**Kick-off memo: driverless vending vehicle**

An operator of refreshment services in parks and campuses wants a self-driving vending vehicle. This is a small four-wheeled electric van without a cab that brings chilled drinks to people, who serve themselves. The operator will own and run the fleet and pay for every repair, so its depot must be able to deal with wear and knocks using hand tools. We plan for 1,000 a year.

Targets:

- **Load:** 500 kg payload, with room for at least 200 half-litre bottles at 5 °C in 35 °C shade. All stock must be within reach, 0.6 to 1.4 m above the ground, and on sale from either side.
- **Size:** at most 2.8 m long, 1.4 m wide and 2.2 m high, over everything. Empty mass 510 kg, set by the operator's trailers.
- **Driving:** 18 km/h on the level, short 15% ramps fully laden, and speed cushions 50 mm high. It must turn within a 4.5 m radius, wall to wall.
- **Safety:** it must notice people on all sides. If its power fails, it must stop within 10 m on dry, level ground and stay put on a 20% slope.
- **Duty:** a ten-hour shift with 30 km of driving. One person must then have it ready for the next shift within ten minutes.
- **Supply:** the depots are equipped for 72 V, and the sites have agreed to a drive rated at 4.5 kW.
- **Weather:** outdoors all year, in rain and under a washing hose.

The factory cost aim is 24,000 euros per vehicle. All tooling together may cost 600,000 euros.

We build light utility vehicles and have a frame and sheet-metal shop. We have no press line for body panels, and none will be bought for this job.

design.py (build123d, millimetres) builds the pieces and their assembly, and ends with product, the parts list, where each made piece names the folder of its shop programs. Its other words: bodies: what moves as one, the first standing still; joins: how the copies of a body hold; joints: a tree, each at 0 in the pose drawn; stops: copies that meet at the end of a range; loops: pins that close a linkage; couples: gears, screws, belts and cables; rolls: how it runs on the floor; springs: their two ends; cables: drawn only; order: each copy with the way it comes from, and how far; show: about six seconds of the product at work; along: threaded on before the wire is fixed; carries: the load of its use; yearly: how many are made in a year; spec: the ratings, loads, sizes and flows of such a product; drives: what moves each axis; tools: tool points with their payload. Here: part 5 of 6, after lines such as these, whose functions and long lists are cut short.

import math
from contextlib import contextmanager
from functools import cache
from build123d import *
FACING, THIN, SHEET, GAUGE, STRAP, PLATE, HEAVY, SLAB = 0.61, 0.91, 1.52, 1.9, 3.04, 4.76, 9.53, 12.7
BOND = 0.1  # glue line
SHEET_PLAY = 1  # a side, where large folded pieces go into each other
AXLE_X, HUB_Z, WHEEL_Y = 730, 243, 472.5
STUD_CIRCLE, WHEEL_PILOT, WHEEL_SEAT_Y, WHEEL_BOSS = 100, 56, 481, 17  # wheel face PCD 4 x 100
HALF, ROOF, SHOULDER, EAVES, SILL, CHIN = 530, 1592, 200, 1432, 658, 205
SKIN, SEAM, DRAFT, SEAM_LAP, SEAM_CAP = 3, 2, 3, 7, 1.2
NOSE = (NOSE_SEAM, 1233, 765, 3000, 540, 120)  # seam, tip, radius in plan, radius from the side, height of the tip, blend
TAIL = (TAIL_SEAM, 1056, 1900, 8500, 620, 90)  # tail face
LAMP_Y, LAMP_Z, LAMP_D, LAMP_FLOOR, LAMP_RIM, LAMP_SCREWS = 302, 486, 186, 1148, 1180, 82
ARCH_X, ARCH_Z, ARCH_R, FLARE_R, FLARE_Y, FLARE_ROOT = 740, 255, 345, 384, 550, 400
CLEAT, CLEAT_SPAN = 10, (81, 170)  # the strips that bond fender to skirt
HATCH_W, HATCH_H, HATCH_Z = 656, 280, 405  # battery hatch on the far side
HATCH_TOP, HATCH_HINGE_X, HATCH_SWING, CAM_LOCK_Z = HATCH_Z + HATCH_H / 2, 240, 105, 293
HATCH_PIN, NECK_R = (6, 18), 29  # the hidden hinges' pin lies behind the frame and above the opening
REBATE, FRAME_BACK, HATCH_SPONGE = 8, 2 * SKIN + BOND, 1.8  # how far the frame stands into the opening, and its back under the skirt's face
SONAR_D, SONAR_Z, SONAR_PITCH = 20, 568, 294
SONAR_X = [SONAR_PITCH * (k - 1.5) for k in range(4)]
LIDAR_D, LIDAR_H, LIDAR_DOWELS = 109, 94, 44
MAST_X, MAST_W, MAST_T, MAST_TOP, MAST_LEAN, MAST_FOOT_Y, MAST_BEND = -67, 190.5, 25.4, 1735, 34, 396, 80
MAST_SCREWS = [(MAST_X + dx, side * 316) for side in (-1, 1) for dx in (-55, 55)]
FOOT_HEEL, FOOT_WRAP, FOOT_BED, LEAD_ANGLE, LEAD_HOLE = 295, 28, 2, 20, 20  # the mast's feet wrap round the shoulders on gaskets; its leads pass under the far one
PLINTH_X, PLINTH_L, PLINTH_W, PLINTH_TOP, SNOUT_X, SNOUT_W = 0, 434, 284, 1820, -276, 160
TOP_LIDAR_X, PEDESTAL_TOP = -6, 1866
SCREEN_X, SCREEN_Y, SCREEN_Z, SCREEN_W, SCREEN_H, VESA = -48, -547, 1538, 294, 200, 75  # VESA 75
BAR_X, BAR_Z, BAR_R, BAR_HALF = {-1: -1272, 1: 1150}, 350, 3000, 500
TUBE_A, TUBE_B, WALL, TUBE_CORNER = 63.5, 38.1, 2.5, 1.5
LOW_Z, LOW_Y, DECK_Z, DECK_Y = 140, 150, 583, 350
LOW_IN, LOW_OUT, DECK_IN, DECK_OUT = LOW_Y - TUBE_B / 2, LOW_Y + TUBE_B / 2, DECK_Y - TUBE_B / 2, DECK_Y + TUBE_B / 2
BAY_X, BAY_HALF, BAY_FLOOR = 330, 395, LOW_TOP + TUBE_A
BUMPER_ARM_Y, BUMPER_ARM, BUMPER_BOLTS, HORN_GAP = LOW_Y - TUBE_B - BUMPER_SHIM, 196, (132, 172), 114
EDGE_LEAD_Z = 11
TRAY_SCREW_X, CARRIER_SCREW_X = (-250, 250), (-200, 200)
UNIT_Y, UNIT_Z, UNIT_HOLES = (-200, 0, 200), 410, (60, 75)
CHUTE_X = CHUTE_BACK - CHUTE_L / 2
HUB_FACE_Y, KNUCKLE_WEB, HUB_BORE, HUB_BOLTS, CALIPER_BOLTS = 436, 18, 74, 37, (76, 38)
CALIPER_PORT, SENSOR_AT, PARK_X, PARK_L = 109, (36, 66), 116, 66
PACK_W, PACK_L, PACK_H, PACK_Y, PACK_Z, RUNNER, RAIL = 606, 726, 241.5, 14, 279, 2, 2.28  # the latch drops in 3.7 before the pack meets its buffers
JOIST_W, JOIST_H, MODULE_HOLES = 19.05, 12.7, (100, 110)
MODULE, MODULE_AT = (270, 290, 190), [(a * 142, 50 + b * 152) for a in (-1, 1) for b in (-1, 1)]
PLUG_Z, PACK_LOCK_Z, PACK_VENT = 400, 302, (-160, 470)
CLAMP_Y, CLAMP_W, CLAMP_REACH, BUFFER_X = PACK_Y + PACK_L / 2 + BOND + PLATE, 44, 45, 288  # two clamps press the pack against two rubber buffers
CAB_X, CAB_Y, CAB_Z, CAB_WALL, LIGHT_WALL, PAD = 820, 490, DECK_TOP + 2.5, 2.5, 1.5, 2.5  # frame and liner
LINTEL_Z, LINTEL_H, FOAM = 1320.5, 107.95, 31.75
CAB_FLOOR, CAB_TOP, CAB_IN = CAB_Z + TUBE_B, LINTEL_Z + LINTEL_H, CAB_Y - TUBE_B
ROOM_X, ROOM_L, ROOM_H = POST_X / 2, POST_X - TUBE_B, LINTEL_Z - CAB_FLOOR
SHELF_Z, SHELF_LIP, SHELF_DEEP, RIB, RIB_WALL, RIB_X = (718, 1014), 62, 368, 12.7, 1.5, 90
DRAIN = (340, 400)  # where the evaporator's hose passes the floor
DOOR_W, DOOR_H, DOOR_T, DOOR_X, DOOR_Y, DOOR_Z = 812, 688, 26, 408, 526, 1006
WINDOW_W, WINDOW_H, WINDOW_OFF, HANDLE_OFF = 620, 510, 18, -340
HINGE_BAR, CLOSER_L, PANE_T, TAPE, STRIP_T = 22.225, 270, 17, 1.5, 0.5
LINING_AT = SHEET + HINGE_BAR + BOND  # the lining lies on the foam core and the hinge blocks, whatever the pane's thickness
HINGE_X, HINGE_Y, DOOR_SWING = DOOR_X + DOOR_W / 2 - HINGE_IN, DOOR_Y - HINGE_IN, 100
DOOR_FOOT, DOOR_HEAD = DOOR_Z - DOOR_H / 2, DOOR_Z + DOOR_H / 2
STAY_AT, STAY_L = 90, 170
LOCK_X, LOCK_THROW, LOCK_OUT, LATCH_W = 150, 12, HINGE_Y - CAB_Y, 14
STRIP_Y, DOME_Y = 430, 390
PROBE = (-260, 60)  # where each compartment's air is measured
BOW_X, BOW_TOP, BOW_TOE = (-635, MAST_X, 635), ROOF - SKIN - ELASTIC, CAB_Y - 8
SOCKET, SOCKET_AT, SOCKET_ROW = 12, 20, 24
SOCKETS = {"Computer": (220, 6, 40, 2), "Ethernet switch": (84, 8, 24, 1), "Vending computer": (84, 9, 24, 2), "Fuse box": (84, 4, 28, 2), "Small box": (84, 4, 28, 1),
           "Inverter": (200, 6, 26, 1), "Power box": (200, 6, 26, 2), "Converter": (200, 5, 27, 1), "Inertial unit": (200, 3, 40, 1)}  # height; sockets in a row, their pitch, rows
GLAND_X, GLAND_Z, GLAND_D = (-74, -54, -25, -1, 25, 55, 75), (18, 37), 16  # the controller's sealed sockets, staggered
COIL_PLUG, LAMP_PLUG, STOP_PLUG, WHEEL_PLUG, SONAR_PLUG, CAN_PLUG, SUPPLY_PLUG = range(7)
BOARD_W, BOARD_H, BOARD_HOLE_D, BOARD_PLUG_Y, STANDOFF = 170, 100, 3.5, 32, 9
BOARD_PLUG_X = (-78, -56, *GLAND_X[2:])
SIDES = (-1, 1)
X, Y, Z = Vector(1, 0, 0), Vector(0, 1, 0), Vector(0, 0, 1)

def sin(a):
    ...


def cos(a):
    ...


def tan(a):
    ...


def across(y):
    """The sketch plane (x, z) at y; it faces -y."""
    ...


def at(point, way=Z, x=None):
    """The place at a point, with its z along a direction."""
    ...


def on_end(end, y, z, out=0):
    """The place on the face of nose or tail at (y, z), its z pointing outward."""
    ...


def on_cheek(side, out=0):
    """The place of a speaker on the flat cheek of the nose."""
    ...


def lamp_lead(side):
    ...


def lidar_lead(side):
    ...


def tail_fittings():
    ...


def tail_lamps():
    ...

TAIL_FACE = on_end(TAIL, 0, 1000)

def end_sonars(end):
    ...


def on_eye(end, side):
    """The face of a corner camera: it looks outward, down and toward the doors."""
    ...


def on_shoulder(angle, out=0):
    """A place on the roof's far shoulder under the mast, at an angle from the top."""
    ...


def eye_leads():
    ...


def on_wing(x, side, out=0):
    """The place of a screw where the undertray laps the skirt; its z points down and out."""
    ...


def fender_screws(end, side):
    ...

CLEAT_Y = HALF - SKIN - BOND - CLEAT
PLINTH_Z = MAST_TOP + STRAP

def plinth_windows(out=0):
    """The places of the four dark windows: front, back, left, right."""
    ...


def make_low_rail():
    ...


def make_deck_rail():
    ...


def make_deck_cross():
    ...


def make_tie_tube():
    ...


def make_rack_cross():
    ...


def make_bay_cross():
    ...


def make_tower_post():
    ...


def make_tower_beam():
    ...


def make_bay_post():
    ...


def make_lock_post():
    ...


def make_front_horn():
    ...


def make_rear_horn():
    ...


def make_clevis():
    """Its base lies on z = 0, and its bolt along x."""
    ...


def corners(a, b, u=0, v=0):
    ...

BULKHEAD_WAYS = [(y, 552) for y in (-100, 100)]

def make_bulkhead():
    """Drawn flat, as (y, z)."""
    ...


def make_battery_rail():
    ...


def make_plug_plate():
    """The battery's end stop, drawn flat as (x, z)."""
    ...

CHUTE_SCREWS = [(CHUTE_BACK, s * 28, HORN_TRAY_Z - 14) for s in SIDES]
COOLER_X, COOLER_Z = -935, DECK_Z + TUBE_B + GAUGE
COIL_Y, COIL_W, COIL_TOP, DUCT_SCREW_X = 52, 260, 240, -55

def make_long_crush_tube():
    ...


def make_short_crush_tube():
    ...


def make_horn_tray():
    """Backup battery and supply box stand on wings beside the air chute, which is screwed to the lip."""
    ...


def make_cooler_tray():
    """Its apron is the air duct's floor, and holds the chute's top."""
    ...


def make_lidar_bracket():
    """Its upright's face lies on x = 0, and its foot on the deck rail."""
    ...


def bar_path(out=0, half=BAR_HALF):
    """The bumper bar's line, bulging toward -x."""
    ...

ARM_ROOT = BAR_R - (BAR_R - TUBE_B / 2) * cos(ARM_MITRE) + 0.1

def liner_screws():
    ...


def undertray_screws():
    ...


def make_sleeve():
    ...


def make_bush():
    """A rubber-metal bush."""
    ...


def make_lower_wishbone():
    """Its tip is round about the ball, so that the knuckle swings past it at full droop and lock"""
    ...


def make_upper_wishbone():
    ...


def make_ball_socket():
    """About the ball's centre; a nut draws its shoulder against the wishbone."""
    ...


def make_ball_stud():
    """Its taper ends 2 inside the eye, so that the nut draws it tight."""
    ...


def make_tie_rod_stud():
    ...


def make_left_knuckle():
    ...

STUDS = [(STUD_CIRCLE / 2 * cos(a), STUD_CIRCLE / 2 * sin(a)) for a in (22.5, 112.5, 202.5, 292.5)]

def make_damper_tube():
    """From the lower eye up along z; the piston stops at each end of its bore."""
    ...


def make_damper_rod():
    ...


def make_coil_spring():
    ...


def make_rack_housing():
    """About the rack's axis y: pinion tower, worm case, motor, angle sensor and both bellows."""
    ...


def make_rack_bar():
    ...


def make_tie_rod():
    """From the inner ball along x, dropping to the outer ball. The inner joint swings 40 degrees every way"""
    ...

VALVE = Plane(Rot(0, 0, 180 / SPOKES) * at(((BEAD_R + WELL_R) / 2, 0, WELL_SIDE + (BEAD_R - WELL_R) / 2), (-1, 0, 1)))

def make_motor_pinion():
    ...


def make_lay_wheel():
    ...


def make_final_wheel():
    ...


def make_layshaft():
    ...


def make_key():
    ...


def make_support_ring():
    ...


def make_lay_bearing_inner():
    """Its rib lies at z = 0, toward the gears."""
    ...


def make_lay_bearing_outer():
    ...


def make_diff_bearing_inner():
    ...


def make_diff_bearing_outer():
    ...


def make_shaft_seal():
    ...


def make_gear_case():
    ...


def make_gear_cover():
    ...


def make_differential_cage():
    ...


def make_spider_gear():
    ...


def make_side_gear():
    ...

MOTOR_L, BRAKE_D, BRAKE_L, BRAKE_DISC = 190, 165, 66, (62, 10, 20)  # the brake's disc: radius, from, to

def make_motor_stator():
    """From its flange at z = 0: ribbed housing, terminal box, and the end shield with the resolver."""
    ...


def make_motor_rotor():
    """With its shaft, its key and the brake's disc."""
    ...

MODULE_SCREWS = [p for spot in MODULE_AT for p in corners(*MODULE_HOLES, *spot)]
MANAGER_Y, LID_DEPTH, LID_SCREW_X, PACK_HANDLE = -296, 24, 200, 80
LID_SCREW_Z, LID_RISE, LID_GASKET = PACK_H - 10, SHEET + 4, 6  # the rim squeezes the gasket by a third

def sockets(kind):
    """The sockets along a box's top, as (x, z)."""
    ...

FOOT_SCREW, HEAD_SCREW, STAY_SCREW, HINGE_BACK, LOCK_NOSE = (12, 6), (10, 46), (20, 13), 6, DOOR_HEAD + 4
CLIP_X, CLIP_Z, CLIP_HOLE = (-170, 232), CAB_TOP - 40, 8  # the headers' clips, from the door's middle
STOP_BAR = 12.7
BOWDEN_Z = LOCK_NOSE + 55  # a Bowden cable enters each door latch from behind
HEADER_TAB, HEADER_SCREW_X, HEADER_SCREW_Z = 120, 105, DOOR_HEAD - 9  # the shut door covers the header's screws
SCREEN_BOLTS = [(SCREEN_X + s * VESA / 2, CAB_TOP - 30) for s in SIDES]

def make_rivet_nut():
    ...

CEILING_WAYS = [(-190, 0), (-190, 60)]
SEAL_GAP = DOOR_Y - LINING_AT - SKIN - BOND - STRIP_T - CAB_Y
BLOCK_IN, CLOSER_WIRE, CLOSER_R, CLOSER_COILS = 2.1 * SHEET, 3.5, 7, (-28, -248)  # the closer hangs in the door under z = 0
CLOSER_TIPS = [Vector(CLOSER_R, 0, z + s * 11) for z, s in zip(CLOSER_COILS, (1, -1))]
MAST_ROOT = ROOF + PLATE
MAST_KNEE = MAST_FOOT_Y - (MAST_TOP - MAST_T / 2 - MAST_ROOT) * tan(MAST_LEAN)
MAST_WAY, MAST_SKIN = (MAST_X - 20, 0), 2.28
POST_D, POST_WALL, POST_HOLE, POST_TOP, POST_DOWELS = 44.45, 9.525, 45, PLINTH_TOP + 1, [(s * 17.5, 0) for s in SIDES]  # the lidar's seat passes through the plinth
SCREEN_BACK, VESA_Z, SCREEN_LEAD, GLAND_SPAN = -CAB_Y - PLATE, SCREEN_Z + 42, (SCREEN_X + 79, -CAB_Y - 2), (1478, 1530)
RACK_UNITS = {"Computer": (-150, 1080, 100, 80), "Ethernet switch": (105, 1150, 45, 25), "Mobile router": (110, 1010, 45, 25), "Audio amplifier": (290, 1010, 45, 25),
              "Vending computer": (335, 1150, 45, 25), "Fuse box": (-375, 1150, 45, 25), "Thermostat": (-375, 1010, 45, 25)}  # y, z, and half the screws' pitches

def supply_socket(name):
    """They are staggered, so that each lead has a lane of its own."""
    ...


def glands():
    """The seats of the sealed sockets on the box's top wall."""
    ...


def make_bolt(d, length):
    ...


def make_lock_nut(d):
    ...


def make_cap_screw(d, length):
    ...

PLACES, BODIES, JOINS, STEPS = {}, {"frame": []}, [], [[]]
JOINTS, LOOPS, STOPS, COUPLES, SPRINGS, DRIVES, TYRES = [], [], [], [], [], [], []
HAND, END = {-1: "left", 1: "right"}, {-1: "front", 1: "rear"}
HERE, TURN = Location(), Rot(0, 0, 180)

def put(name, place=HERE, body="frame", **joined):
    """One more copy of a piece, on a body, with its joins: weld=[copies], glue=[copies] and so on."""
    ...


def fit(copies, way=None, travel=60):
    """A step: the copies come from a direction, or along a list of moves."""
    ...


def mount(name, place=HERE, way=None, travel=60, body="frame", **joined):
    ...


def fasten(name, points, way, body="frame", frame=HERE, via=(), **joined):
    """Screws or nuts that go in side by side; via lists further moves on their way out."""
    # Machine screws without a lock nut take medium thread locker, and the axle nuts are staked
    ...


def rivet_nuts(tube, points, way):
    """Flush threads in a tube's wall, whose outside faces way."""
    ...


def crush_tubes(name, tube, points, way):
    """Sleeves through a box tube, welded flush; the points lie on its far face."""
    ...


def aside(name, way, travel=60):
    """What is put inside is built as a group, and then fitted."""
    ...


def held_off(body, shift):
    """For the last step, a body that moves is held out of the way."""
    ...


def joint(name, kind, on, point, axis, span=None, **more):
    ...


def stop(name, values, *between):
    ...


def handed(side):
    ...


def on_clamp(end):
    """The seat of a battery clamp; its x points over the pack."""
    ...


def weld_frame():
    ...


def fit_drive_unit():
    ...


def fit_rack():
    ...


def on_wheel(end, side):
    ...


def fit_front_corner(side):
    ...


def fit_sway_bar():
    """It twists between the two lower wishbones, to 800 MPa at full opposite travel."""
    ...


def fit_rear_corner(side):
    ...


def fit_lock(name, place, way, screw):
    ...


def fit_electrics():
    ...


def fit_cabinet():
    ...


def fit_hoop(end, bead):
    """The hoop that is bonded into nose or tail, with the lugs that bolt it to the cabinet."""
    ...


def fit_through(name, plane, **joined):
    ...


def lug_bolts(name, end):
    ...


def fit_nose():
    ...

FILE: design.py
def fit_tail():
    back = lambda plane, out: Plane(TURN * plane.offset(out).location)
    with aside("tail", X, 300):
        shell = mount("Tail shell", TURN)
        fit_hoop(1, mount("Tail bead", TURN, -X, glue=[shell]))
        chin = mount("Rear fascia", TURN, -Z)
        panel = mount("Tail panel", back(TAIL_FACE, 0), X, 120, glue=[shell, chin])
        *switches, high = tail_fittings()
        fit_through("High lamp", back(high, 0), glue=[panel])
        for name, seat in zip(("Stop button", "Stop button", "Key switch", "Release lock"), switches):
            fit_through(name, back(seat, SKIN + BOND))
            fit_through("Button nut", back(seat, -SKIN - 0.08).reverse())
        release = back(switches[-1], SKIN + BOND)
        mount("Release drum", release, -release.z_dir, 20)
        for lamp, sonar in zip(tail_lamps(), end_sonars(TAIL)):
            seat = back(lamp, SKIN + BOND)
            fit([put("Tail lamp", seat, glue=[panel]), put("Tail lamp centre", seat)], seat.z_dir, 50)
            fit_through("Sonar", back(sonar, BOND), glue=[chin])
    lug_bolts("Bolt M8x100", 1)


DRINKS = {(-1, 1): "RRRRCCJJ", (-1, 0): "BBBWWRRS", (1, 1): "RRRCBBJJ", (1, 0): "SSBBSSWW"}  # front rows, by compartment and shelf
DRINK_NAMES = {"R": "Red can", "B": "Blue can", "C": "Cola bottle", "J": "Juice bottle", "W": "Water bottle", "S": "Soda bottle"}


def stock_shelves():
    for (e, level), row in DRINKS.items():
        shelf = f"Shelf-{2 * (e + 1) + 2 * level + 1}"
        spots = [Pos(e * ROOM_X + 90 * (k - 3.5), 44 - SHELF_DEEP, SHELF_Z[level] + GAUGE) for k in range(8)]
        fit([put(DRINK_NAMES[letter], spot, rests=[shelf]) for letter, spot in zip(row, spots)], [Z * SHELF_LIP, Y * -300])


def fit_door(end, side):
    name, out = f"{END[end]} {HAND[side]} door", Y * side
    place = at((end * DOOR_X, side * DOOR_Y, DOOR_Z), -out, X * end)
    foot, head = [at((end * HINGE_X, side * HINGE_Y, z), Z, -out) for z in (DOOR_FOOT, DOOR_HEAD)]
    mouth = at((end * ROOM_X, side * CAB_Y, CAB_FLOOR + ROOM_H / 2), out, X)
    mount("Door seal", mouth, out, glue=[f"Cabinet {part}-{(side + 3) // 2}" for part in ("sill", "lintel")])
    _, bush = fit([put("Foot hinge bracket", foot), put("Foot hinge bush", foot, name)], out)
    fasten("Tapping screw", [(LOCK_OUT - 3, s * FOOT_SCREW[0], FOOT_SCREW[1]) for s in SIDES], -X, frame=foot)
    with aside(name, [Z * 20, out * 100]):
        skin = mount("Door skin", place, body=name)
        heel = mount("Hinge block", at(foot.position + Z * BLOCK_IN, Z, X), -out, 40, name, glue=[skin], press=[bush])
        closer, spindle, spring = fit([put("Closer case", head, name, glue=[skin]), put("Head hinge spindle", head), put("Closer spring", head, name)], [Z * -28, out * -40])
        mount("Stop bar", at(head.position - (end * (HINGE_BAR / 2 + BOND), 0, SHEET + BOND + STOP_BAR / 2), -X * end, Z), -out, 40, name, glue=[skin, closer])
        mount("Door handle", place * Pos(HANDLE_OFF, 0), out, 30, name, glue=[skin])
        layer = skin
        for piece, z in (("Glazing tape", SHEET), ("Pane", SHEET + TAPE), ("Glazing foam", SHEET + TAPE + PANE_T)):
            layer = mount(piece, place * Pos(0, 0, z), -out, 40, name, glue=[layer])
        core = mount("Door foam", place * Pos(0, 0, SHEET), -out, 40, name, glue=[skin])
        lining = mount("Door lining", place * Pos(0, 0, LINING_AT), -out, 40, name, glue=[core, heel, closer])
        mount("Seal strip", mouth * Pos(0, 0, SEAL_GAP), -out, 20, name, glue=[lining])
    mount("Head hinge body", head, Z, 110, press=[spindle])
    SPRINGS.append({"copy": spring, "from": ["frame", (head * Pos(CLOSER_TIPS[1])).position], "to": [name, (head * Pos(CLOSER_TIPS[0])).position]})
    stay, pivot = f"{END[end]} {HAND[side]} stay", Pos(-end * STAY_AT, 0) * head
    _, arm = fit([put("Stay bracket", pivot), put("Stay arm", at(pivot.position, Z, -X * end), stay)], Z, 110)
    for place, (dx, dz) in ((head, HEAD_SCREW), (pivot, STAY_SCREW)):
        fasten("Tapping screw", [(LOCK_OUT - HINGE_BACK, s * dx, dz) for s in SIDES], -X, frame=place)
    joint(stay, "hinge", "frame", pivot.position, Z * (-end * side))
    LOOPS.append({"between": [name, stay], "at": pivot.position - X * end * STAY_L, "axis": Z, "type": "slot", "along": X})
    lock = f"{END[end]} {HAND[side]} lock"
    fit_lock(lock, at((end * LOCK_X, side * CAB_Y, LOCK_NOSE), out, -Z), Z, "Tapping screw")
    joint(name, "hinge", "frame", foot.position, Z * (-end * side), [0, DOOR_SWING], after={lock: LOCK_THROW})
    stop(name, [DOOR_SWING], arm, skin)


def fit_camera(plane, wall, window, bed=BOND):
    mount("Camera module", plane.offset(-SKIN - BOND), -plane.z_dir, 20, glue=[wall])
    mount(window, plane.offset(bed), plane.z_dir, 30, glue=[wall])


def fit_roof():
    beads = fit([put("Roof bead", Pos(x - math.copysign(72, x), 0, BOW_TOP), glue=[f"Roof bow-{k}"]) for k, x in enumerate(BOW_X, 1)], Z, 20)
    roof = mount("Roof", HERE, Z, 200, glue=beads)
    for e in SIDES:
        mount(f"{END[e].title()} seam seal", handed(-e), Z, 200, glue=[roof])
        for s in SIDES:
            eye = on_eye(e, s)
            with aside(f"{END[e]} {HAND[s]} camera", eye.z_dir):
                fit_camera(eye, mount("Left hand cowl" if e == s else "Right hand cowl", eye, glue=[roof]), "Cowl glass")
    fit([put("Roof spacer", Pos(*p, BOW_TOP)) for p in MAST_SCREWS], Z, 20)
    fit_through("Roof gland", on_shoulder(LEAD_ANGLE, -SKIN))
    fit([put("Mast gasket", Pos(MAST_X, 0) * handed(s), glue=[roof]) for s in SIDES], Z)
    with aside("mast", Z):
        mast = mount("Mast")
        edges = fit([put("Mast edge", Plane.YZ.offset(MAST_X + s * (MAST_W - STRAP) / 2 - STRAP / 2), weld=[mast]) for s in SIDES], -Z)
        soffit = mount("Mast soffit", HERE, -Z, weld=edges)
        fit([put("Mast foot", Pos(MAST_X, 0) * handed(s), weld=[mast, soffit, *edges]) for s in SIDES], -Z)
        mount("Mast sleeve", Pos(TOP_LIDAR_X, 0, MAST_TOP - MAST_T), Z, weld=[mast, soffit])
        base = mount("Plinth base", Pos(0, 0, MAST_TOP), Z, weld=[mast])
        mount("Mast grommet", Pos(*MAST_WAY, MAST_TOP - MAST_SKIN), Z)
        post = mount("Plinth post", Pos(TOP_LIDAR_X, 0, PLINTH_Z), Z, weld=[base])
        with aside("plinth", Z, 100):
            cover = mount("Plinth", glue=[base])  # bedded in a sealant that stays soft, so that it lifts off
            mount("Plinth grommet", Pos(TOP_LIDAR_X + 118, 0, PLINTH_TOP - SKIN), Z)
            for plane, name in zip(plinth_windows(), ("Snout", "Rear", "Plinth", "Plinth")):
                fit_camera(plane, cover, f"{name} window", 2 * BOND)
        fit([put("Dowel 4x12", Pos(TOP_LIDAR_X + x, y, POST_TOP - 8), press=[post]) for x, y in POST_DOWELS], Z, 20)
        mount("Post seal", Pos(TOP_LIDAR_X, 0, PLINTH_TOP), Z, 20)
        mount("Pedestal", Pos(TOP_LIDAR_X, 0, POST_TOP), Z)
        fit([put(name, Pos(TOP_LIDAR_X, 0, PEDESTAL_TOP)) for name in ("Lidar body", "Lidar window")], Z)
        fasten("Cap screw M8x170", [(TOP_LIDAR_X, 0, MAST_TOP - MAST_T)], -Z)
    fasten("Button screw M8x25", [(*p, MAST_ROOT + FOOT_BED) for p in MAST_SCREWS], Z)
    with aside("screen", Z, 280):
        case, _ = fit([put("Screen case"), put("Screen glass", Pos(SCREEN_X, 0, SCREEN_Z - 3) * across(SCREEN_Y + 9).location)])
        plate = mount("Screen plate", across(-CAB_Y), Y, 20)
        fasten("Cap screw M4x12", [(x, -CAB_Y, z) for x, z in corners(VESA / 2, VESA / 2, SCREEN_X, VESA_Z)], Y)
        mount("Screen gland", HERE, -Z, 180, glue=[plate])
        mount("Screen hood", Pos(SCREEN_X, 0), Z, 220, glue=[case])
    fasten("Tapping screw", [(x, SCREEN_BACK, z) for x, z in SCREEN_BOLTS], -Y)
    for s in SIDES:
        for e in SIDES:
            with aside(f"{END[e]} {HAND[s]} header", Y * s, 110):
                header = mount("Header", Pos(e * DOOR_X, 0) * handed(s))
                fit([put("Header clip", at((e * (DOOR_X + x), s * CAB_Y, CLIP_Z), Y * s), glue=[header], snap=[f"Cabinet lintel-{(s + 3) // 2}"]) for x in CLIP_X], -Y * s, 90)
            door = f"{END[e]} {HAND[s]} door"  # it stands open meanwhile
            held_off(door, Y * s * DOOR_W)
            fasten("Tapping screw", [(e * DOOR_X + k * HEADER_SCREW_X, s * (CAB_Y + SHEET), HEADER_SCREW_Z) for k in SIDES], Y * s)
            held_off(door, Y * s * DOOR_W)
        mount(f"{HAND[s].title()} eaves seal", HERE, Y * s, 100, glue=[roof])


def fit_bumper(end):
    place = Pos(BAR_X[end], 0, BAR_Z) * handed(-end)
    with aside(f"{END[end]} bumper", X * end, 220):
        bar = mount("Bumper bar", place)
        for s in SIDES:
            arm = mount("Bumper arm", place * Pos(0, s * BUMPER_ARM_Y) * Rot(90 - 90 * s, 0, 0), -X * end, weld=[bar])
            crush_tubes("Short crush tube", arm, [(place * Pos(x, s * (BUMPER_ARM_Y + TUBE_B / 2))).position for x in BUMPER_BOLTS], Y * s * end)
        mount("Safety edge", place, X * end, glue=[bar])
        for k in (0, 1):
            fit_through("Bar cap", Plane(place * at(bar_path() @ k, (bar_path() % k) * (2 * k - 1), Vector(BAR_R, 0, 0) - bar_path() @ k)), press=[bar])
    bolts = [BAR_X[end] - end * back for back in BUMPER_BOLTS]
    behind = lambda x, gap=935: [X * (end * gap - x), Z * -300]
    for s in SIDES:
        mount("Bumper shim", at((sum(bolts) / 2, s * LOW_IN, BAR_Z), -Y * s, X), [Z * -60, Y * (-10 * s), *behind(sum(bolts) / 2, 930 - 20 * end)])
        for x in bolts:
            fasten("Bolt M10x100", [(x, s * (BUMPER_ARM_Y - TUBE_B / 2), BAR_Z)], -Y * s, via=[Z * -30, *behind(x)])
            fasten("Lock nut M10", [(x, s * LOW_OUT, BAR_Z)], Y * s, via=[Y * (10 * s), *behind(x)])


def fit_chute():
    with aside("air chute", -Z, 430):
        rivet_nuts(mount("Air chute", Pos(CHUTE_X, 0)), CHUTE_SCREWS, X)
    fasten("Button screw M5x10", CHUTE_SCREWS, X, frame=Pos(GAUGE, 0), via=[Z * -300])


def fit_hatch_hinges(panel):
    frame = mount("Hatch frame", across(HALF - SKIN - BOND), -Y, 20, glue=[panel])
    seal = mount("Hatch seal", across(HALF - SKIN - BOND + HATCH_SPONGE), Y, 20, glue=[frame])
    pins = [Pos(s * HATCH_HINGE_X, HALF - FRAME_BACK - BOND - HATCH_PIN[0], HATCH_TOP + HATCH_PIN[1]) for s in SIDES]
    hinges = [fit([put("Hatch hinge fixed", p, glue=[frame]), put("Hatch hinge leaf", p, "hatch")], -Y, 20) for p in pins]
    joint("hatch", "hinge", "frame", pins[1].position, X, [0, HATCH_SWING], after={"cam lock": 90}, holds_by=hinges[1])
    stop("hatch", [0], "Hatch-1", seal)
    stop("hatch", [HATCH_SWING], *hinges[1])


def fit_hatch():
    lock = at((0, HALF, CAM_LOCK_Z), Y, -Z)
    with aside("hatch", [Z * 14, Y * 60]):  # it may as well come with the skirt and be swung up for the battery
        mount("Hatch", across(HALF), body="hatch", glue=["Hatch hinge leaf-1", "Hatch hinge leaf-2"])
        barrel, plug = fit([put("Cam lock barrel", lock, "hatch"), put("Cam lock plug", lock, "cam lock")], Y, 20)
        mount("Cam lock nut", lock * Pos(0, 0, -GAUGE - 4), -Y, 20, "hatch")
        mount("Cam lock cam", lock, -Y, 20, "cam lock", press=[plug])
    STEPS[-1][-1]["turn"] = {"at": (0, HALF - FRAME_BACK, HATCH_TOP - HATCH_H + REBATE), "axis": X, "angle": -4}  # its cam is hooked in first
    joint("cam lock", "hinge", "hatch", lock.position, Y, holds_by=[barrel, plug])  # its quarter turn ends inside the lock


def fit_liner(end, side):
    place = at((end * ARCH_X, side * DECK_OUT, ARCH_Z), Y * side, -X * side)
    mount(f"{HAND[-end * side].title()} hand liner", place, [Z * -8, Y * (200 * side)])
    fasten("Button screw M5x16", liner_screws(), Z, frame=place)


def fit_side(side):
    out, hand = Y * side, HAND[side]
    with aside(f"{hand} skirt", [out * 100 - Z * 6, out * 150]):  # it rises as it goes in, along the fenders' draft
        panel = mount(f"{hand.title()} skirt")
        for e in SIDES:
            flare = mount(f"{END[e].title()} {hand} fender", Pos(e * ARCH_X, 0, ARCH_Z), -out, 160, glue=[panel])
            middle = Vector(e * cos(sum(CLEAT_SPAN) / 2), 0, sin(sum(CLEAT_SPAN) / 2))
            mount("Arch cleat", at((e * ARCH_X, side * CLEAT_Y, ARCH_Z), out, middle), [middle * 15, out * -140], glue=[panel, flare])
        if side > 0:
            fit_hatch_hinges(panel)
        for seat in [on_wing(x, side, -SKIN - BOND).reverse() for x in TRAY_SCREW_X]:
            fit_through("Screw block", seat, glue=[panel])
        mount("Skirt carrier", handed(side), -out, glue=[panel])
        fit([put("Sonar", at((x, side * (HALF + BOND), SONAR_Z), out), glue=[panel]) for x in SONAR_X], out, 30)
    fasten("Button screw M5x16", [(x, side * DECK_Y, DECK_Z - GAUGE) for x in CARRIER_SCREW_X], -Z)
    for e in SIDES:
        for seat in fender_screws(e, side):
            fasten("Button screw M5x16", [seat.offset(-SKIN - 0.04).origin], -seat.z_dir, frame=Pos(e * ARCH_X, 0, ARCH_Z))


def fit_buffers():
    for e in SIDES:
        mount("Pack buffer", at((e * BUFFER_X, -DECK_OUT, PLUG_Z), Y), Y, 800)
        fasten("Button screw M8x10", [(e * BUFFER_X, -DECK_OUT - STRAP, PLUG_Z)], -Y)
        fasten("Stud M10x50", [(0, 0, 26)], Z, frame=on_clamp(e))


def fit_clamp(end):
    """Its nut is slackened by three turns, which frees the buffers, and the clamp swung down, before the battery is drawn."""
    seat, name, screw = on_clamp(end), f"{END[end]} clamp", f"{END[end]} clamp nut"
    hatchway = [X * (-90 * end), Y * 200]
    clamp = mount("Pack clamp", seat, [Y * 30, *hatchway], body=name)
    nut, = fasten("Lock nut M10", [(0, 0, HEAVY)], Z, screw, seat, via=hatchway)
    joint(screw, "screw", "frame", seat.position + Y * (HEAVY + 4), Y, [0, 12 * 360], pitch=1.5, comes_out=True)
    joint(name, "hinge", "frame", seat.position + Y * (HEAVY / 2), -Y * end, after={screw: 3 * 360}, holds_by=[nut, clamp])
    return {screw: 3 * 360, name: 90}


def fit_battery(bolt):
    pack, floor, body = Pos(0, PACK_Y, PACK_Z), PACK_Z + GAUGE, "battery"
    left, right = [PACK_Y + s * PACK_L / 2 for s in SIDES]
    with aside("battery", Y, 950):
        case = mount("Pack case", pack, body=body)  # its folded corners are welded shut, and the plug and all screws through it are bedded in sealant
        fit([put("Pack runner", pack * Pos(s * (PACK_W / 2 - 22), 0, -RUNNER), body, glue=[case]) for s in SIDES], -Z, 20)
        plug = mount("Pack plug", at((0, left, PLUG_Z), -Y, X), -Y, 20, body)
        fasten("Button screw M5x10", [(x, left + GAUGE, z) for x, z in corners(48, 20, 0, PLUG_Z)], Y, body)
        mount("Pack handle", at((0, right, PLUG_Z), Y, X), Y, 20, body)
        fasten("Button screw M5x10", [(s * PACK_HANDLE, right - GAUGE, PLUG_Z) for s in SIDES], -Y, body)
        mount("Strike plate", at((PACK_W / 2 - 32, right + BOND, PACK_LOCK_Z + 2), Y, X), Y, 20, body, glue=[case])
        for y, out in ((left - BOND, -Y), (right + BOND, Y)):
            fit([put("Strike plate", at((e * (PACK_W / 2 - 35), y, PLUG_Z), out, X), body, glue=[case]) for e in SIDES], out, 20)
        mount("Pack vent", at((PACK_VENT[0], right + BOND, PACK_VENT[1]), Y), Y, 20, body, glue=[case])
        fit([put("Pack joist", Pos(0, y, floor), body) for y in sorted({y for _, y in MODULE_SCREWS})], Z, 260)
        fit([put("Cell module", Pos(*p, floor + JOIST_H), body) for p in MODULE_AT] + [put("Battery manager", Pos(0, MANAGER_Y, floor), body)], Z, 260)
        fasten("Button screw M5x25", [(*p, PACK_Z) for p in MODULE_SCREWS], -Z, body)
        fasten("Button screw M5x10", [(s * 120, MANAGER_Y, PACK_Z) for s in SIDES], -Z, body)
        with aside("pack lid", Z, 40):
            top = pack * Pos(0, 0, PACK_H + LID_RISE) * Rot(0, 180, 0)
            mount("Pack gasket", top * Pos(0, 0, SHEET), -Z, 40, body, glue=[mount("Pack lid", top, body=body)])
        for s in SIDES:
            fasten("Tapping screw", [(a * LID_SCREW_X, s * (PACK_L / 2 + SHEET + SHEET_PLAY), LID_SCREW_Z) for a in SIDES], Y * s, body, pack)
    first = {"cam lock": 90, "hatch": HATCH_SWING, "battery lock": LOCK_THROW}
    held_off("battery lock", X * LOCK_THROW)
    for e in SIDES:
        first |= fit_clamp(e)
    joint(body, "slide", "frame", (0, PACK_Y, PLUG_Z), Y, [0, 900], after=first, comes_out=True, holds_by=[bolt, case])
    stop(body, [0], plug, "Pack socket-1")


def fit_wheel(end, side):
    body, out = f"{END[end]} {HAND[side]} wheel", Y * side
    seat = on_wheel(end, side) * Pos(0, 0, WHEEL_SEAT_Y - HUB_FACE_Y)
    with aside(body, out, 200):
        wheel = mount("Wheel", seat, body=body)
        valve = Plane(seat * VALVE.location)
        mount("Tyre valve", valve, -valve.z_dir, 40, body, snap=[wheel])
        TYRES.append([body, mount("Tyre", seat, out, 170, body, press=[wheel])])
    fasten("Wheel nut", [(*p, WHEEL_BOSS) for p in STUDS], Z, body, seat)
    mount("Hub cap", seat * Pos(0, 0, WHEEL_BOSS), out, 70, body, clamp=[wheel])


def lay_out():
    weld_frame()
    fit_drive_unit()
    fit_rack()
    for side in SIDES:
        fit_front_corner(side)
        fit_rear_corner(side)
    fit_sway_bar()
    fit_electrics()
    fit_cabinet()
    bolt = fit_lock("battery lock", at((BAY_X - 19, DECK_OUT, PACK_LOCK_Z), Y, -X), Y, "Button screw M5x16")
    fit_buffers()
    for end, side in corners(1, 1):
        fit_liner(end, side)
    fit_nose()
    fit_tail()
    stock_shelves()
    for end in SIDES:
        fit_bumper(end)
        for side in SIDES:
            fit_door(end, side)
    fit_chute()
    fit_roof()
    for side in SIDES:
        fit_side(side)
    fit_battery(bolt)
    fit_hatch()
    mount("Undertray", HERE, -Z, 100)
    for plane in undertray_screws():
        fasten("Tapping screw" if abs(plane.origin.Y) > LOW_OUT else "Button screw M5x16", [plane.origin], plane.z_dir)
    for end in SIDES:
        for side in SIDES:
            fit_wheel(end, side)


lay_out()


# ---------------------------------------------------------------- cables, hoses and pipes

CABLES, PLUGGED = [], {}
ORANGE, RED, DARK, BLUE, YELLOW, COPPER, GREEN = "orange plastic", "red plastic", "black rubber", "#2450a8 plastic", "yellow plastic", "copper", "green plastic"
WAY_Z, RISER_X, LOFT_Z = BULKHEAD_WAYS[0][1], -1090, 1385  # the lanes over the battery, up the nose and under the roof


def cable(d, finish, *route, slack=(), sweep=5):
    """A cable round the corners of its route, in bends of sweep diameters. slack is a free loop before the route: its start and its bow, each as (body, point, direction)."""
    route = [Vector(p) for p in route]
    legs = [b - a for a, b in zip(route, route[1:])]
    through = [["frame", route[0], legs[0].normalized()]]
    for k, (corner, a, b) in enumerate(zip(route[1:], legs, legs[1:])):
        back = min(max(sweep * d * tan(a.get_angle(b) / 2), 4), a.length / (1 + (k > 0)), b.length / (1 + (k < len(legs) - 2)))
        for way, reach in ((a.normalized(), -back), (b.normalized(), back)):
            if (corner + way * reach - through[-1][1]).length > 2:
                through.append(["frame", corner + way * reach, way])
    through[len(through) - ((route[-1] - through[-1][1]).length <= 2):] = [["frame", route[-1], legs[-1].normalized()]]
    CABLES.append({"d": d, "finish": finish, "through": [[body, point, way.normalized()] for body, point, way in slack] + through})


def spot(name, point, copy=0):
    return (PLACES[name][copy] * Pos(point)).position


def rising(point, z):
    return [point, Vector(point.X, point.Y, z)]


def plug(name, k, z):
    """From a box's socket up to a height; the leads of one plug lie side by side."""
    count = PLUGGED[name, k] = PLUGGED.get((name, k), -1) + 1
    beside = Vector(3 * math.sqrt(count), 0, 0).rotate(Axis.Y, 137.5 * count)
    if name == "Controller box":
        return rising(spot(name, glands()[k].offset(SOCKET).origin + beside), z)
    kind = next((kind for kind in SOCKETS if name.startswith(kind)), "Small box")
    x, out = sockets(kind)[k]
    return rising(spot(name, beside + (x, SOCKETS[kind][0] / 2 + SOCKET, out)), z)


def into_bay(name, k, y, z=WAY_Z, reach=425):
    """From a box on a bulkhead, round and back through the bulkhead's grommet at y."""
    start, top = plug(name, k, z)
    x = math.copysign(reach, top.X)
    return [start, top, (x, top.Y, z), (x, y, z)]


def forward(name, k, y, z):
    """From a box on the front bulkhead into the tunnel between the front towers."""
    start, top = plug(name, k, z)
    return [start, top, (-460, top.Y, z), (-560, y, z)]


def up_the_nose(y, z, name, k, top):
    return [(RISER_X, y, z), (RISER_X, y, top), *plug(name, k, top)[::-1]]


def from_loft(x, y, name, k, z=LOFT_Z):
    """Forward under the roof, and down to a box on the cabinet's front."""
    return [(x, y, z), (-740, y, z), *plug(name, k, z)[::-1]]


def from_plate(name, k, z):
    """From a box on the computer plate up to a lane; from the lower row, round the front of the upper one."""
    if RACK_UNITS[name][1] > 1050:
        return plug(name, k, z)
    start, top = plug(name, k, 1088)
    return [start, top, *rising(top - X * 60, z)]


def supply(name, z, pole=0):
    """From a socket of the supply box up to a height."""
    return rising(spot("Supply box", supply_socket(name) + X * (5 * pole)), z)


def wire_power():
    for k, s in enumerate(SIDES):
        y, z, top = -DECK_OUT - 22, PLUG_Z + 12 * s, plug("Power box", k, 565 + 7 * s)
        cable(11, ORANGE, (45, y, z), (190 - 10 * s, y, z), (190 - 10 * s, y, top[1].Z), (top[1].X, y, top[1].Z), *top[::-1])
        cable(11, ORANGE, *plug("Power box", 2 + k, 618 - 8 * s), *plug("Inverter", 1 - k, 618 - 8 * s)[::-1])
    posts = [spot("Cell module", (11 * a, s * 110, MODULE[2] + 8), k) for k, a, s in ((0, 1, -1), (0, -1, 1), (1, -1, -1), (1, 1, 1), (3, -1, 1), (3, 1, -1), (2, 1, 1), (2, -1, -1))]
    for a, b, out in zip(posts[1::2], posts[2::2], (-40, 0, 40)):
        cable(11, ORANGE, a, *[a + X * out, b + X * out] * bool(out), b)
    for post, s in zip(posts[::7], SIDES):
        cable(11, ORANGE, post, (s * 90, post.Y, post.Z), *rising(spot("Battery manager", (s * 90, 0, 100)), post.Z)[::-1])
        cable(11, ORANGE, *rising(spot("Battery manager", (s * 8, 10, 100)), PLUG_Z + 14), spot("Pack plug", (s * 8, 14, 0)))
    earth, outside = spot("Pack plug", (0, -12, 0)), -DECK_OUT - STRAP
    cable(4, GREEN, earth, earth + Y * 15, *[spot("Pack plug", (48, -20, -z)) for z in (15, GAUGE)])
    cable(4, GREEN, (-45, outside - 22, PLUG_Z), (-BUFFER_X, outside - 22, PLUG_Z), (-BUFFER_X, outside - 3, PLUG_Z))
    for k in range(3):
        top, end = plug("Inverter", 2 + k, 585), spot("Motor stator", (30, -86, 102 + 16 * k))
        cable(10, ORANGE, *top, (500, top[1].Y, 585), (500, end.Y, end.Z), end)
    resolver, coil = spot("Motor stator", (0, 82, MOTOR_L - 15)), spot("Motor brake", (0, BRAKE_D / 2, BRAKE_L - 20))
    cable(5, DARK, *rising(resolver, 528), (AXLE_X, 205, 528), (540, 205, 528), (490, 205, 565), *plug("Inverter", 5, 565)[::-1])
    cable(5, ORANGE, *rising(coil, 570), (AXLE_X, -175, 570), (500, -175, 570), *plug("Power box", 7, 586)[::-1])
    cable(10, ORANGE, *into_bay("Power box", 4, -80, 553, 440), *into_bay("Converter 12 V", 0, -80, 553, 440)[::-1])
    cable(8, ORANGE, *into_bay("Power box", 5, -66, 556), *into_bay("Converter 24 V", 2, -66, 556)[::-1])
    cable(7, RED, *supply("controller", 571), (-900, 115, 571), *forward("Controller box", SUPPLY_PLUG, 115, 571)[::-1])
    start, top = supply("driving bar", 545)
    cable(8, RED, start, top, (top.X, -115, top.Z), *up_the_nose(-115, top.Z, "Fuse box", 3, 1275))
    cable(8, RED, *forward("Converter 12 V", 1, -88, 572), (-890, -88, 572), (-1000, -165, 572), *up_the_nose(-165, 572, "Fuse box", 7, 1255))
    for d, fuse, name, k, z in ((7, 0, "Computer", 5, 1232), (5, 1, "Ethernet switch", 7, 1262), (4, 2, "Mobile router", 3, 1286), (7, 4, "Vending computer", 8, 1274), (5, 5, "Audio amplifier", 3, 1294)):
        cable(d, RED, *plug("Fuse box", fuse, z), *from_plate(name, k, z)[::-1])
    for s, colour in zip(SIDES, (DARK, RED)):
        pole, rack, brakes = spot("Backup battery", (25, s * 60, 105)), spot("Rack housing", (52, 45 + s * 15, 109)), spot("Brake actuator", (-42, 40 + s * 10, 70))
        start, top = supply("battery", 522 + 5 * s, s)
        cable(8, colour, start, top, (-1035, top.Y, top.Z), (-1035, pole.Y, top.Z), *rising(pole, top.Z)[::-1])
        start, top = supply("brakes", 498 + 4 * s, s)
        cable(7, colour, start, top, (-1045, 80, top.Z), *rising(brakes, top.Z)[::-1])
        cable(8, colour, *supply("steering", 546, s), (-960, rack.Y, 546), *rising(rack, 546)[::-1])
        cable(10, colour, *forward("Converter 12 V", 3, s * 60, 570), (-900, s * 60, 570), *supply("converter", 570, s)[::-1])
    for k, (x, _) in enumerate(MODULE_AT):
        lane, z = math.copysign(30 + 15 * (k % 2), x), PACK_Z + PACK_H - 10
        cable(4, BLUE, *rising(spot("Cell module", (lane - x, -60, MODULE[2]), k), z), *rising(spot("Battery manager", (lane, 15, 100)), z)[::-1])
    cable(4, BLUE, *rising(spot("Battery manager", (0, -15, 100)), PLUG_Z), spot("Pack plug", (0, 0, 0)))
    signal, top = Vector(45, -DECK_OUT - 22, PLUG_Z), plug("Power box", 10, 610)
    cable(4, BLUE, signal, (190, signal.Y, PLUG_Z), (190, signal.Y, 545), (190, -60, 545), (425, -60, 545), (425, top[1].Y, 610), *top[::-1])
    cable(7, RED, *forward("Converter 24 V", 3, -100, 570), (-890, -100, 570), (-1000, -140, 570), (RISER_X, -140, 570), (RISER_X, -140, COOLER_Z + 80), spot("Condensing unit", (-58, -140, 80)))

def wire_chassis():
    for x, gland in zip(BOARD_PLUG_X, glands()):
        tail, seat = gland.offset(-10).origin, Vector(x, BOARD_PLUG_Y, STANDOFF + 10)
        cable(5, DARK, *[spot("Controller box", p) for p in (tail, tail - Y * 14, seat + Y * 14, seat)])
    cable(5, BLUE, *forward("Controller box", CAN_PLUG, 100, 572), (-890, 100, 572), (-1030, -106, 572), *up_the_nose(-106, 572, "Computer", 1, 1240))
    cable(5, BLUE, *plug("Controller box", CAN_PLUG, 580), *rising(spot("Rack housing", (18, -40, 110)), 580)[::-1])
    cable(5, BLUE, *forward("Controller box", CAN_PLUG, 8, 560), *rising(spot("Brake actuator", (42, 8, 70)), 560)[::-1])
    cable(5, BLUE, *into_bay("Controller box", CAN_PLUG, 90), *into_bay("Inertial unit", 2, 90)[::-1])
    cable(5, BLUE, *plug("Inertial unit", 2, 598), *plug("Inverter", 5, 598)[::-1])
    cable(5, BLUE, *plug("Inertial unit", 2, 620), *plug("Power box", 9, 620)[::-1])
    latch, contact, top = spot("Lock body", (-49, 14, 9)), spot("Lock body", (-56, 14, 9)), plug("Controller box", COIL_PLUG, 556)
    cable(5, YELLOW, *rising(latch, 556), (top[1].X, latch.Y, 556), *top[::-1])
    cable(5, YELLOW, *rising(contact, 570), *into_bay("Power box", 11, contact.Y, 570, 430)[::-1])
    for s in SIDES:
        knuckle, arm, inward = f"{HAND[s]} knuckle", f"{HAND[s]} trailing arm", -Y * s
        port = spot("Brake actuator", (10, s * 85, 35))
        cable(8, DARK, (port.X + 40, s * 215, 330), (port.X, s * 215, 330), (port.X, s * 215, port.Z), port,
              slack=[(knuckle, (-AXLE_X - CALIPER_PORT, s * (HUB_FACE_Y - 14), HUB_Z), inward), (knuckle, (-AXLE_X - 30, s * 370, 290), Z)])
        port, motor, level = spot("Brake actuator", (50, s * 30, 35)), spot("Brake actuator", (50, s * 60, 55)), HUB_Z - s * 34
        aft = lambda x, riser, low, y, z: [(x - 32, riser, low), (x, riser, low), (x, riser, z), (x, y, z)]
        cable(6, DARK, *aft(835, s * 220, 300, s * 122, 546), (-700, s * 122, 546), (-800, port.Y, port.Z), port,
              slack=[(arm, (AXLE_X + 100, s * HUB_FACE_Y, HUB_Z + 56), inward), (arm, (AXLE_X + 55, s * 365, 290 - s * 10), inward - X)])
        cable(7, DARK, *aft(850, s * 190, level, s * 140, 556), (-460, s * 140, 556), (-560, s * 102, 548), (-700, s * 102, 548), (-800, motor.Y, motor.Z), motor,
              slack=[(arm, (AXLE_X + PARK_X, s * (HUB_FACE_Y - PARK_L), level), inward), (arm, (AXLE_X + 65, s * 320, level), inward - X)])
        sensor = lambda e: (e * (AXLE_X - SENSOR_AT[0]), s * (HUB_FACE_Y + 1), HUB_Z + SENSOR_AT[1])
        x = sensor(-1)[0] + 20
        cable(4, DARK, (x, s * 85, 350), (x, s * 85, 538), *forward("Controller box", WHEEL_PLUG, s * 85, 538)[::-1],
              slack=[(knuckle, sensor(-1), inward), (knuckle, (x + 4, s * 380, 280), inward - Z)])
        cable(4, DARK, (520, s * 315, 330), (520, s * 315, 545), (520, 70 + 3 * s, 545), *into_bay("Controller box", WHEEL_PLUG, 70 + 3 * s, 545)[::-1],
              slack=[(arm, sensor(1), inward), (arm, (AXLE_X - 40, s * 375, 320), inward - X)])
        backs = [Vector(x, s * (HALF - 22), SONAR_Z) for x in SONAR_X]
        for a, b in zip(backs, backs[1:]):
            cable(4, DARK, a, a + inward * 30, b + inward * 30, b)
        cable(4, DARK, backs[0], (backs[0].X, UNIT_Y[2] - GLAND_X[SONAR_PLUG], SONAR_Z), *plug("Controller box", SONAR_PLUG, SONAR_Z)[::-1])


def wire_nose():
    y = BUMPER_ARM_Y
    cable(4, YELLOW, spot("Safety edge", (ARM_ROOT - TUBE_B, y, EDGE_LEAD_Z)), (-760, y, BAR_Z + EDGE_LEAD_Z), (-760, y, 560), *forward("Controller box", STOP_PLUG, y, 560)[::-1])
    for k, (s, sonar) in enumerate(zip(SIDES, end_sonars(NOSE))):
        lamp, flasher = spot("Headlamp body", (0, 0, -55), k), lamp_lead(s)
        cable(6, DARK, lamp, lamp + X * 60, (lamp.X + 60, s * 76, 560), *forward("Controller box", LAMP_PLUG, s * 76, 560)[::-1])
        cable(4, DARK, flasher.offset(3).origin, flasher.offset(-60).origin, (-930, s * 316, 900), (-930, s * 316, LAMP_Z), (lamp.X, s * 316, LAMP_Z))
        cable(4, DARK, sonar.offset(-22).origin, sonar.offset(-55).origin, (-1120, s * 90, 553), *forward("Controller box", SONAR_PLUG, s * 90, 553)[::-1])
        lead = lidar_lead(s)
        turn = lead.offset(28).origin
        cable(6, BLUE, lead.offset(LIDAR_D / 2 - 74).origin, turn, (turn.X - 30, s * 350, turn.Z), (turn.X + 40, s * 350, 1260), *plug("Ethernet switch", 4 - 3 * k, 1260)[::-1])
        socket, top = plug("Audio amplifier", 1 - k, 1088)
        cable(4, DARK, on_cheek(s, -37).origin, on_cheek(s, -90).origin, (-950, s * 400, top.Z), (-950, top.Y, top.Z), top, socket)
    display, camera = on_end(NOSE, 200, 1150, -SKIN), spot("Front camera", (28, -60, 23))
    cable(6, BLUE, display.origin, display.offset(-50).origin, (-950, 248, 1245), *plug("Vending computer", 5, 1245)[::-1])
    cable(5, BLUE, camera, camera + X * 60, *plug("Computer", 2, 1300)[::-1])
    for a, b, z in ((("Computer", 0), ("Ethernet switch", 5), 1230), (("Vending computer", 7), ("Ethernet switch", 0), 1230), (("Mobile router", 2), ("Ethernet switch", 3), 1225),
                    (("Audio amplifier", 2), ("Vending computer", 17), 1225)):
        cable(5, BLUE, *from_plate(*a, z), *plug(*b, z)[::-1])


def wire_tail():
    back = lambda plane, depth: (TURN * plane.offset(-depth).location).position
    *buttons, key, _, high = tail_fittings()
    for s, button, lamp, sonar in zip(SIDES, buttons, tail_lamps(), end_sonars(TAIL)):
        y = 104 + 3 * s
        cable(5, YELLOW, back(button, 41), back(button, 100), (905, y, 760), (965, y, 700), (965, y, 557), *into_bay("Controller box", STOP_PLUG, y, 557)[::-1])
        cable(6, DARK, back(lamp, 19), back(lamp, 50), (975, y - 24, 557), *into_bay("Controller box", LAMP_PLUG, y - 24, 557)[::-1])
        cable(4, DARK, back(sonar, 22), back(sonar, 60), (980, y, 546), *into_bay("Controller box", SONAR_PLUG, y, 546)[::-1])
    cable(4, DARK, back(high, 20), back(high, 90), (920, 60, 760), (965, 60, 700), (965, 60, 557), *into_bay("Controller box", LAMP_PLUG, 60, 557)[::-1])
    cable(5, ORANGE, back(key, 41), *rising(back(key, 90), 574), *plug("Power box", 8, 574)[::-1])
    cable(4, RED, back(key, 41) + Y * 5, back(key, 75) + Y * 5, (980, 42, 700), (980, 42, 558), (-930, 42, 558), *supply("key", 558)[::-1])
    for e, s in corners(1, 1):
        drum = [spot("Release drum", (-20 * s, 8 * e, -z)) for z in (68, 120)]
        lane = math.copysign(100 + 10 * e, drum[0].Y)
        cable(4, "grey plastic", *drum, (830, lane, BOWDEN_Z), (e * LOCK_X, lane, BOWDEN_Z), (e * LOCK_X, math.copysign(CAB_Y, lane), BOWDEN_Z), sweep=20)
    y = -BUMPER_ARM_Y
    cable(4, YELLOW, spot("Safety edge", (ARM_ROOT - TUBE_B, -y, EDGE_LEAD_Z), 1), (865, y, BAR_Z + EDGE_LEAD_Z), (865, y, 557), *into_bay("Controller box", STOP_PLUG, y, 557)[::-1])
    front, rear = spot("Antenna", (-18, 0, 30)), spot("Antenna", (18, 0, 30), 1)
    cable(4, DARK, rear, rear + X * 60, (880, -40, 760), (965, -40, 700), (965, -40, 570), *plug("Inertial unit", 0, 570)[::-1])
    cable(4, DARK, front, front - X * 150, (RISER_X, -98, 1200), (RISER_X, -98, 557), (-1040, -98, 557), (-1000, -45, 557), *into_bay("Inertial unit", 1, -45, 557)[::-1])


def wire_cabinet():
    for k, e in enumerate(SIDES):
        inside = lambda x, y, drop: spot("Cabinet ceiling", (x, y, -drop), k)
        (x, _), (_, y) = CEILING_WAYS
        for d, finish, offset, end in ((8, COPPER, -6, (0, -140 + 9 * e, 170)), (5, COPPER, 2, (-32, -45 + 6 * e, COIL_TOP)), (3, RED, 8, (5, COIL_Y + 3 * e, 223))):
            way, port = inside(x, offset, 30), spot("Condensing unit", end)
            lane = port.Y + math.copysign(30, port.Y)
            cable(d, finish, inside(-150, offset, 30), *rising(way, LOFT_Z + 15), (way.X - 90, lane, LOFT_Z + 15), (-870, lane, LOFT_Z + 15), *rising(port, LOFT_Z + 15)[::-1])
        cable(7, "clear", inside(150, 170, 36), inside(DRAIN[0], 170, 46), inside(*DRAIN, 58), inside(*DRAIN, ROOM_H + FOAM))
        way = inside(x - 4, y, 10)
        cable(3, DARK, inside(PROBE[0] + 10, y, 10), *rising(way, LOFT_Z), (way.X - 90, -330 + 3 * e, LOFT_Z), (-860, -330 + 3 * e, LOFT_Z), *from_plate("Thermostat", k, LOFT_Z)[::-1])
        for s in SIDES:
            door = 2 * k + (s > 0)
            for start, dx, first in (([inside(x - 25, s * (STRIP_Y - 8), 5)], -4, 13), ([inside(-18, s * DOME_Y, 3), inside(x - 20, s * DOME_Y, 5)], 4, 9)):
                way = inside(x + dx, y + 3 * s, 11)
                cable(3, DARK, *start, inside(x - 22, y + 40 * s, 11), *rising(way, LOFT_Z), *from_loft(way.X - 60, 276 + 2 * s + dx, "Vending computer", first + door))
            hole = Vector(e * (LOCK_X + 60), s * (CAB_Y + 16), LINTEL_Z + LINTEL_H / 2 + 30)
            cable(4, DARK, hole - X * e * 46, hole, *from_loft(hole.X, 332 + 5 * e + 2 * s, "Vending computer", door, hole.Z))
    socket, top = plug("Thermostat", 2, 1088)
    starter = spot("Condensing unit", (0, -198, 80))
    cable(5, RED, socket, top, (-905, top.Y, top.Z), (starter.X, -260, 900), (starter.X, -260, starter.Z), starter)
    cable(4, BLUE, *from_plate("Thermostat", 3, 1310), *plug("Vending computer", 6, 1310)[::-1])


def wire_roof():
    for (e, s), lead, k in zip(corners(1, 1), eye_leads(), (3, 4, 10, 11)):
        under = lead.offset(-60).origin
        cable(3, BLUE, on_eye(e, s).offset(-19).origin, lead.offset(14).origin, under, (e * 700, s * 380, 1372), *from_loft(e * 690, -200 + 4 * e + 2 * s, "Computer", k, 1372))
    screen = Vector(SCREEN_X + 65, SCREEN_BACK - 5, VESA_Z)
    cable(4, BLUE, screen, screen + X * 14, (*SCREEN_LEAD, GLAND_SPAN[1] + 8), (*SCREEN_LEAD, 1455), (screen.X + 14, -400, 1455), *from_loft(screen.X + 14, 304, "Vending computer", 4, 1415))

    def down_the_mast(dx, y, name, k, beside=(0, 0)):
        x, level = MAST_WAY[0] + dx, MAST_TOP - MAST_T / 2
        u, v, _ = on_shoulder(LEAD_ANGLE, 1).origin + beside
        return [(x, 0, PLINTH_Z + 30), (x, 0, level - 6), (x, MAST_KNEE - 30, level - 2), (x, MAST_KNEE + 17, level - 25), (u, v, MAST_ROOT), (u, v, 1545 - dx),
                (-180, v, 1545 - dx), *from_loft(-330, y + dx, name, k, 1425)]

    lidar = Vector(TOP_LIDAR_X + LIDAR_D / 2, 0, PEDESTAL_TOP + 11)
    cable(6, DARK, lidar, (TOP_LIDAR_X + 118, 0, lidar.Z), (TOP_LIDAR_X + 118, 0, PLINTH_Z + 30), (TOP_LIDAR_X, -35, PLINTH_Z + 30), *down_the_mast(6, 96, "Ethernet switch", 2))
    for k, pane in enumerate(plinth_windows()):
        cable(3, BLUE, pane.offset(-19).origin, pane.offset(-60).origin, *[(TOP_LIDAR_X, 45, PLINTH_Z + 30)] * (k == 1), *down_the_mast(3 * k - 8, -160, "Computer", 6 + k, corners(4.3, 1.5)[k]))


for wire in (wire_power, wire_chassis, wire_nose, wire_tail, wire_cabinet, wire_roof):
    wire()


def copies(piece, name):
    return [place * piece for place in PLACES[name]]


if __name__ == "__main__":
    assembly = Compound(children=[
        *copies(make_low_rail(), "Low rail"),  # Low rail
        *copies(make_tie_tube(), "Tie tube"),  # Tie tube
        *copies(make_bay_cross(), "Bay cross"),  # Bay cross
        *copies(make_tower_post(), "Tower post"),  # Tower post
        *copies(make_bay_post(), "Bay post"),  # Bay post
        *copies(make_lock_post(), "Lock post"),  # Lock post
        PLACES["Rack cross"][0] * make_rack_cross(),  # Rack cross-1
        *copies(make_long_crush_tube(), "Long crush tube"),  # Long crush tube
        *copies(make_deck_cross(), "Deck cross"),  # Deck cross
        *copies(make_deck_rail(), "Deck rail"),  # Deck rail
        *copies(make_tower_beam(), "Tower beam"),  # Tower beam
        *copies(make_clevis(), "Clevis"),  # Clevis
        *copies(make_lidar_bracket(), "Lidar bracket"),  # Lidar bracket
        *copies(make_front_horn(), "Front horn"),  # Front horn
        *copies(make_rear_horn(), "Rear horn"),  # Rear horn
        *copies(make_short_crush_tube(), "Short crush tube"),  # Short crush tube
        PLACES["Horn tray"][0] * make_horn_tray(),  # Horn tray-1
        PLACES["Cooler tray"][0] * make_cooler_tray(),  # Cooler tray-1
        *copies(make_battery_rail(), "Battery rail"),  # Battery rail
        *copies(make_bulkhead(), "Bulkhead"),  # Bulkhead
        PLACES["Plug plate"][0] * make_plug_plate(),  # Plug plate-1
        *copies(make_rivet_nut(), "Rivet nut"),  # Rivet nut
        PLACES["Gear case"][0] * make_gear_case(),  # Gear case-1
        *copies(make_diff_bearing_inner(), "Diff bearing inner"),  # Diff bearing inner
        *copies(make_diff_bearing_outer(), "Diff bearing outer"),  # Diff bearing outer
        *copies(make_lay_bearing_inner(), "Lay bearing inner"),  # Lay bearing inner
        *copies(make_lay_bearing_outer(), "Lay bearing outer"),  # Lay bearing outer
        *copies(make_shaft_seal(), "Shaft seal"),  # Shaft seal
        PLACES["Layshaft"][0] * make_layshaft(),  # Layshaft-1
        PLACES["Key"][0] * make_key(),  # Key-1
        PLACES["Lay wheel"][0] * make_lay_wheel(),  # Lay wheel-1
        PLACES["Support ring"][0] * make_support_ring(),  # Support ring-1
        *copies(make_side_gear(), "Side gear"),  # Side gear
        *copies(make_spider_gear(), "Spider gear"),  # Spider gear
        PLACES["Differential cage"][0] * make_differential_cage(),  # Differential cage-1
        PLACES["Final wheel"][0] * make_final_wheel(),  # Final wheel-1
        *copies(make_cap_screw(8, 30), "Cap screw M8x30"),  # Cap screw M8x30
        PLACES["Gear cover"][0] * make_gear_cover(),  # Gear cover-1
        *copies(make_bush(), "Bush"),  # Bush
        PLACES["Motor stator"][0] * make_motor_stator(),  # Motor stator-1
        PLACES["Motor rotor"][0] * make_motor_rotor(),  # Motor rotor-1
        PLACES["Motor pinion"][0] * make_motor_pinion(),  # Motor pinion-1
        *copies(make_cap_screw(8, 170), "Cap screw M8x170"),  # Cap screw M8x170
        *copies(make_lock_nut(8), "Lock nut M8"),  # Lock nut M8
        PLACES["Drain plug"][0] * make_bolt(12, 18),  # Drain plug-1
        PLACES["Breather"][0] * make_bolt(12, 18),  # Breather-1
        *copies(make_bolt(12, 80), "Bolt M12x80"),  # Bolt M12x80
        *copies(make_lock_nut(12), "Lock nut M12"),  # Lock nut M12
        PLACES["Rack housing"][0] * make_rack_housing(),  # Rack housing-1
        PLACES["Rack bar"][0] * make_rack_bar(),  # Rack bar-1
        *copies(make_tie_rod(), "Tie rod"),  # Tie rod
        *copies(make_tie_rod_stud(), "Tie rod stud"),  # Tie rod stud
        *copies(make_bolt(10, 80), "Bolt M10x80"),  # Bolt M10x80
        *copies(make_lower_wishbone(), "Lower wishbone"),  # Lower wishbone
        *copies(make_sleeve(), "Sleeve"),  # Sleeve
        *copies(make_ball_socket(), "Ball socket"),  # Ball socket
        *copies(make_ball_stud(), "Ball stud"),  # Ball stud
        *copies(make_damper_tube(), "Damper tube"),  # Damper tube
        *copies(make_damper_rod(), "Damper rod"),  # Damper rod
        *copies(make_coil_spring(), "Coil spring"),  # Coil spring
        *copies(make_upper_wishbone(), "Upper wishbone"),  # Upper wishbone
        PLACES["Left knuckle"][0] * make_left_knuckle(),  # Left knuckle-1
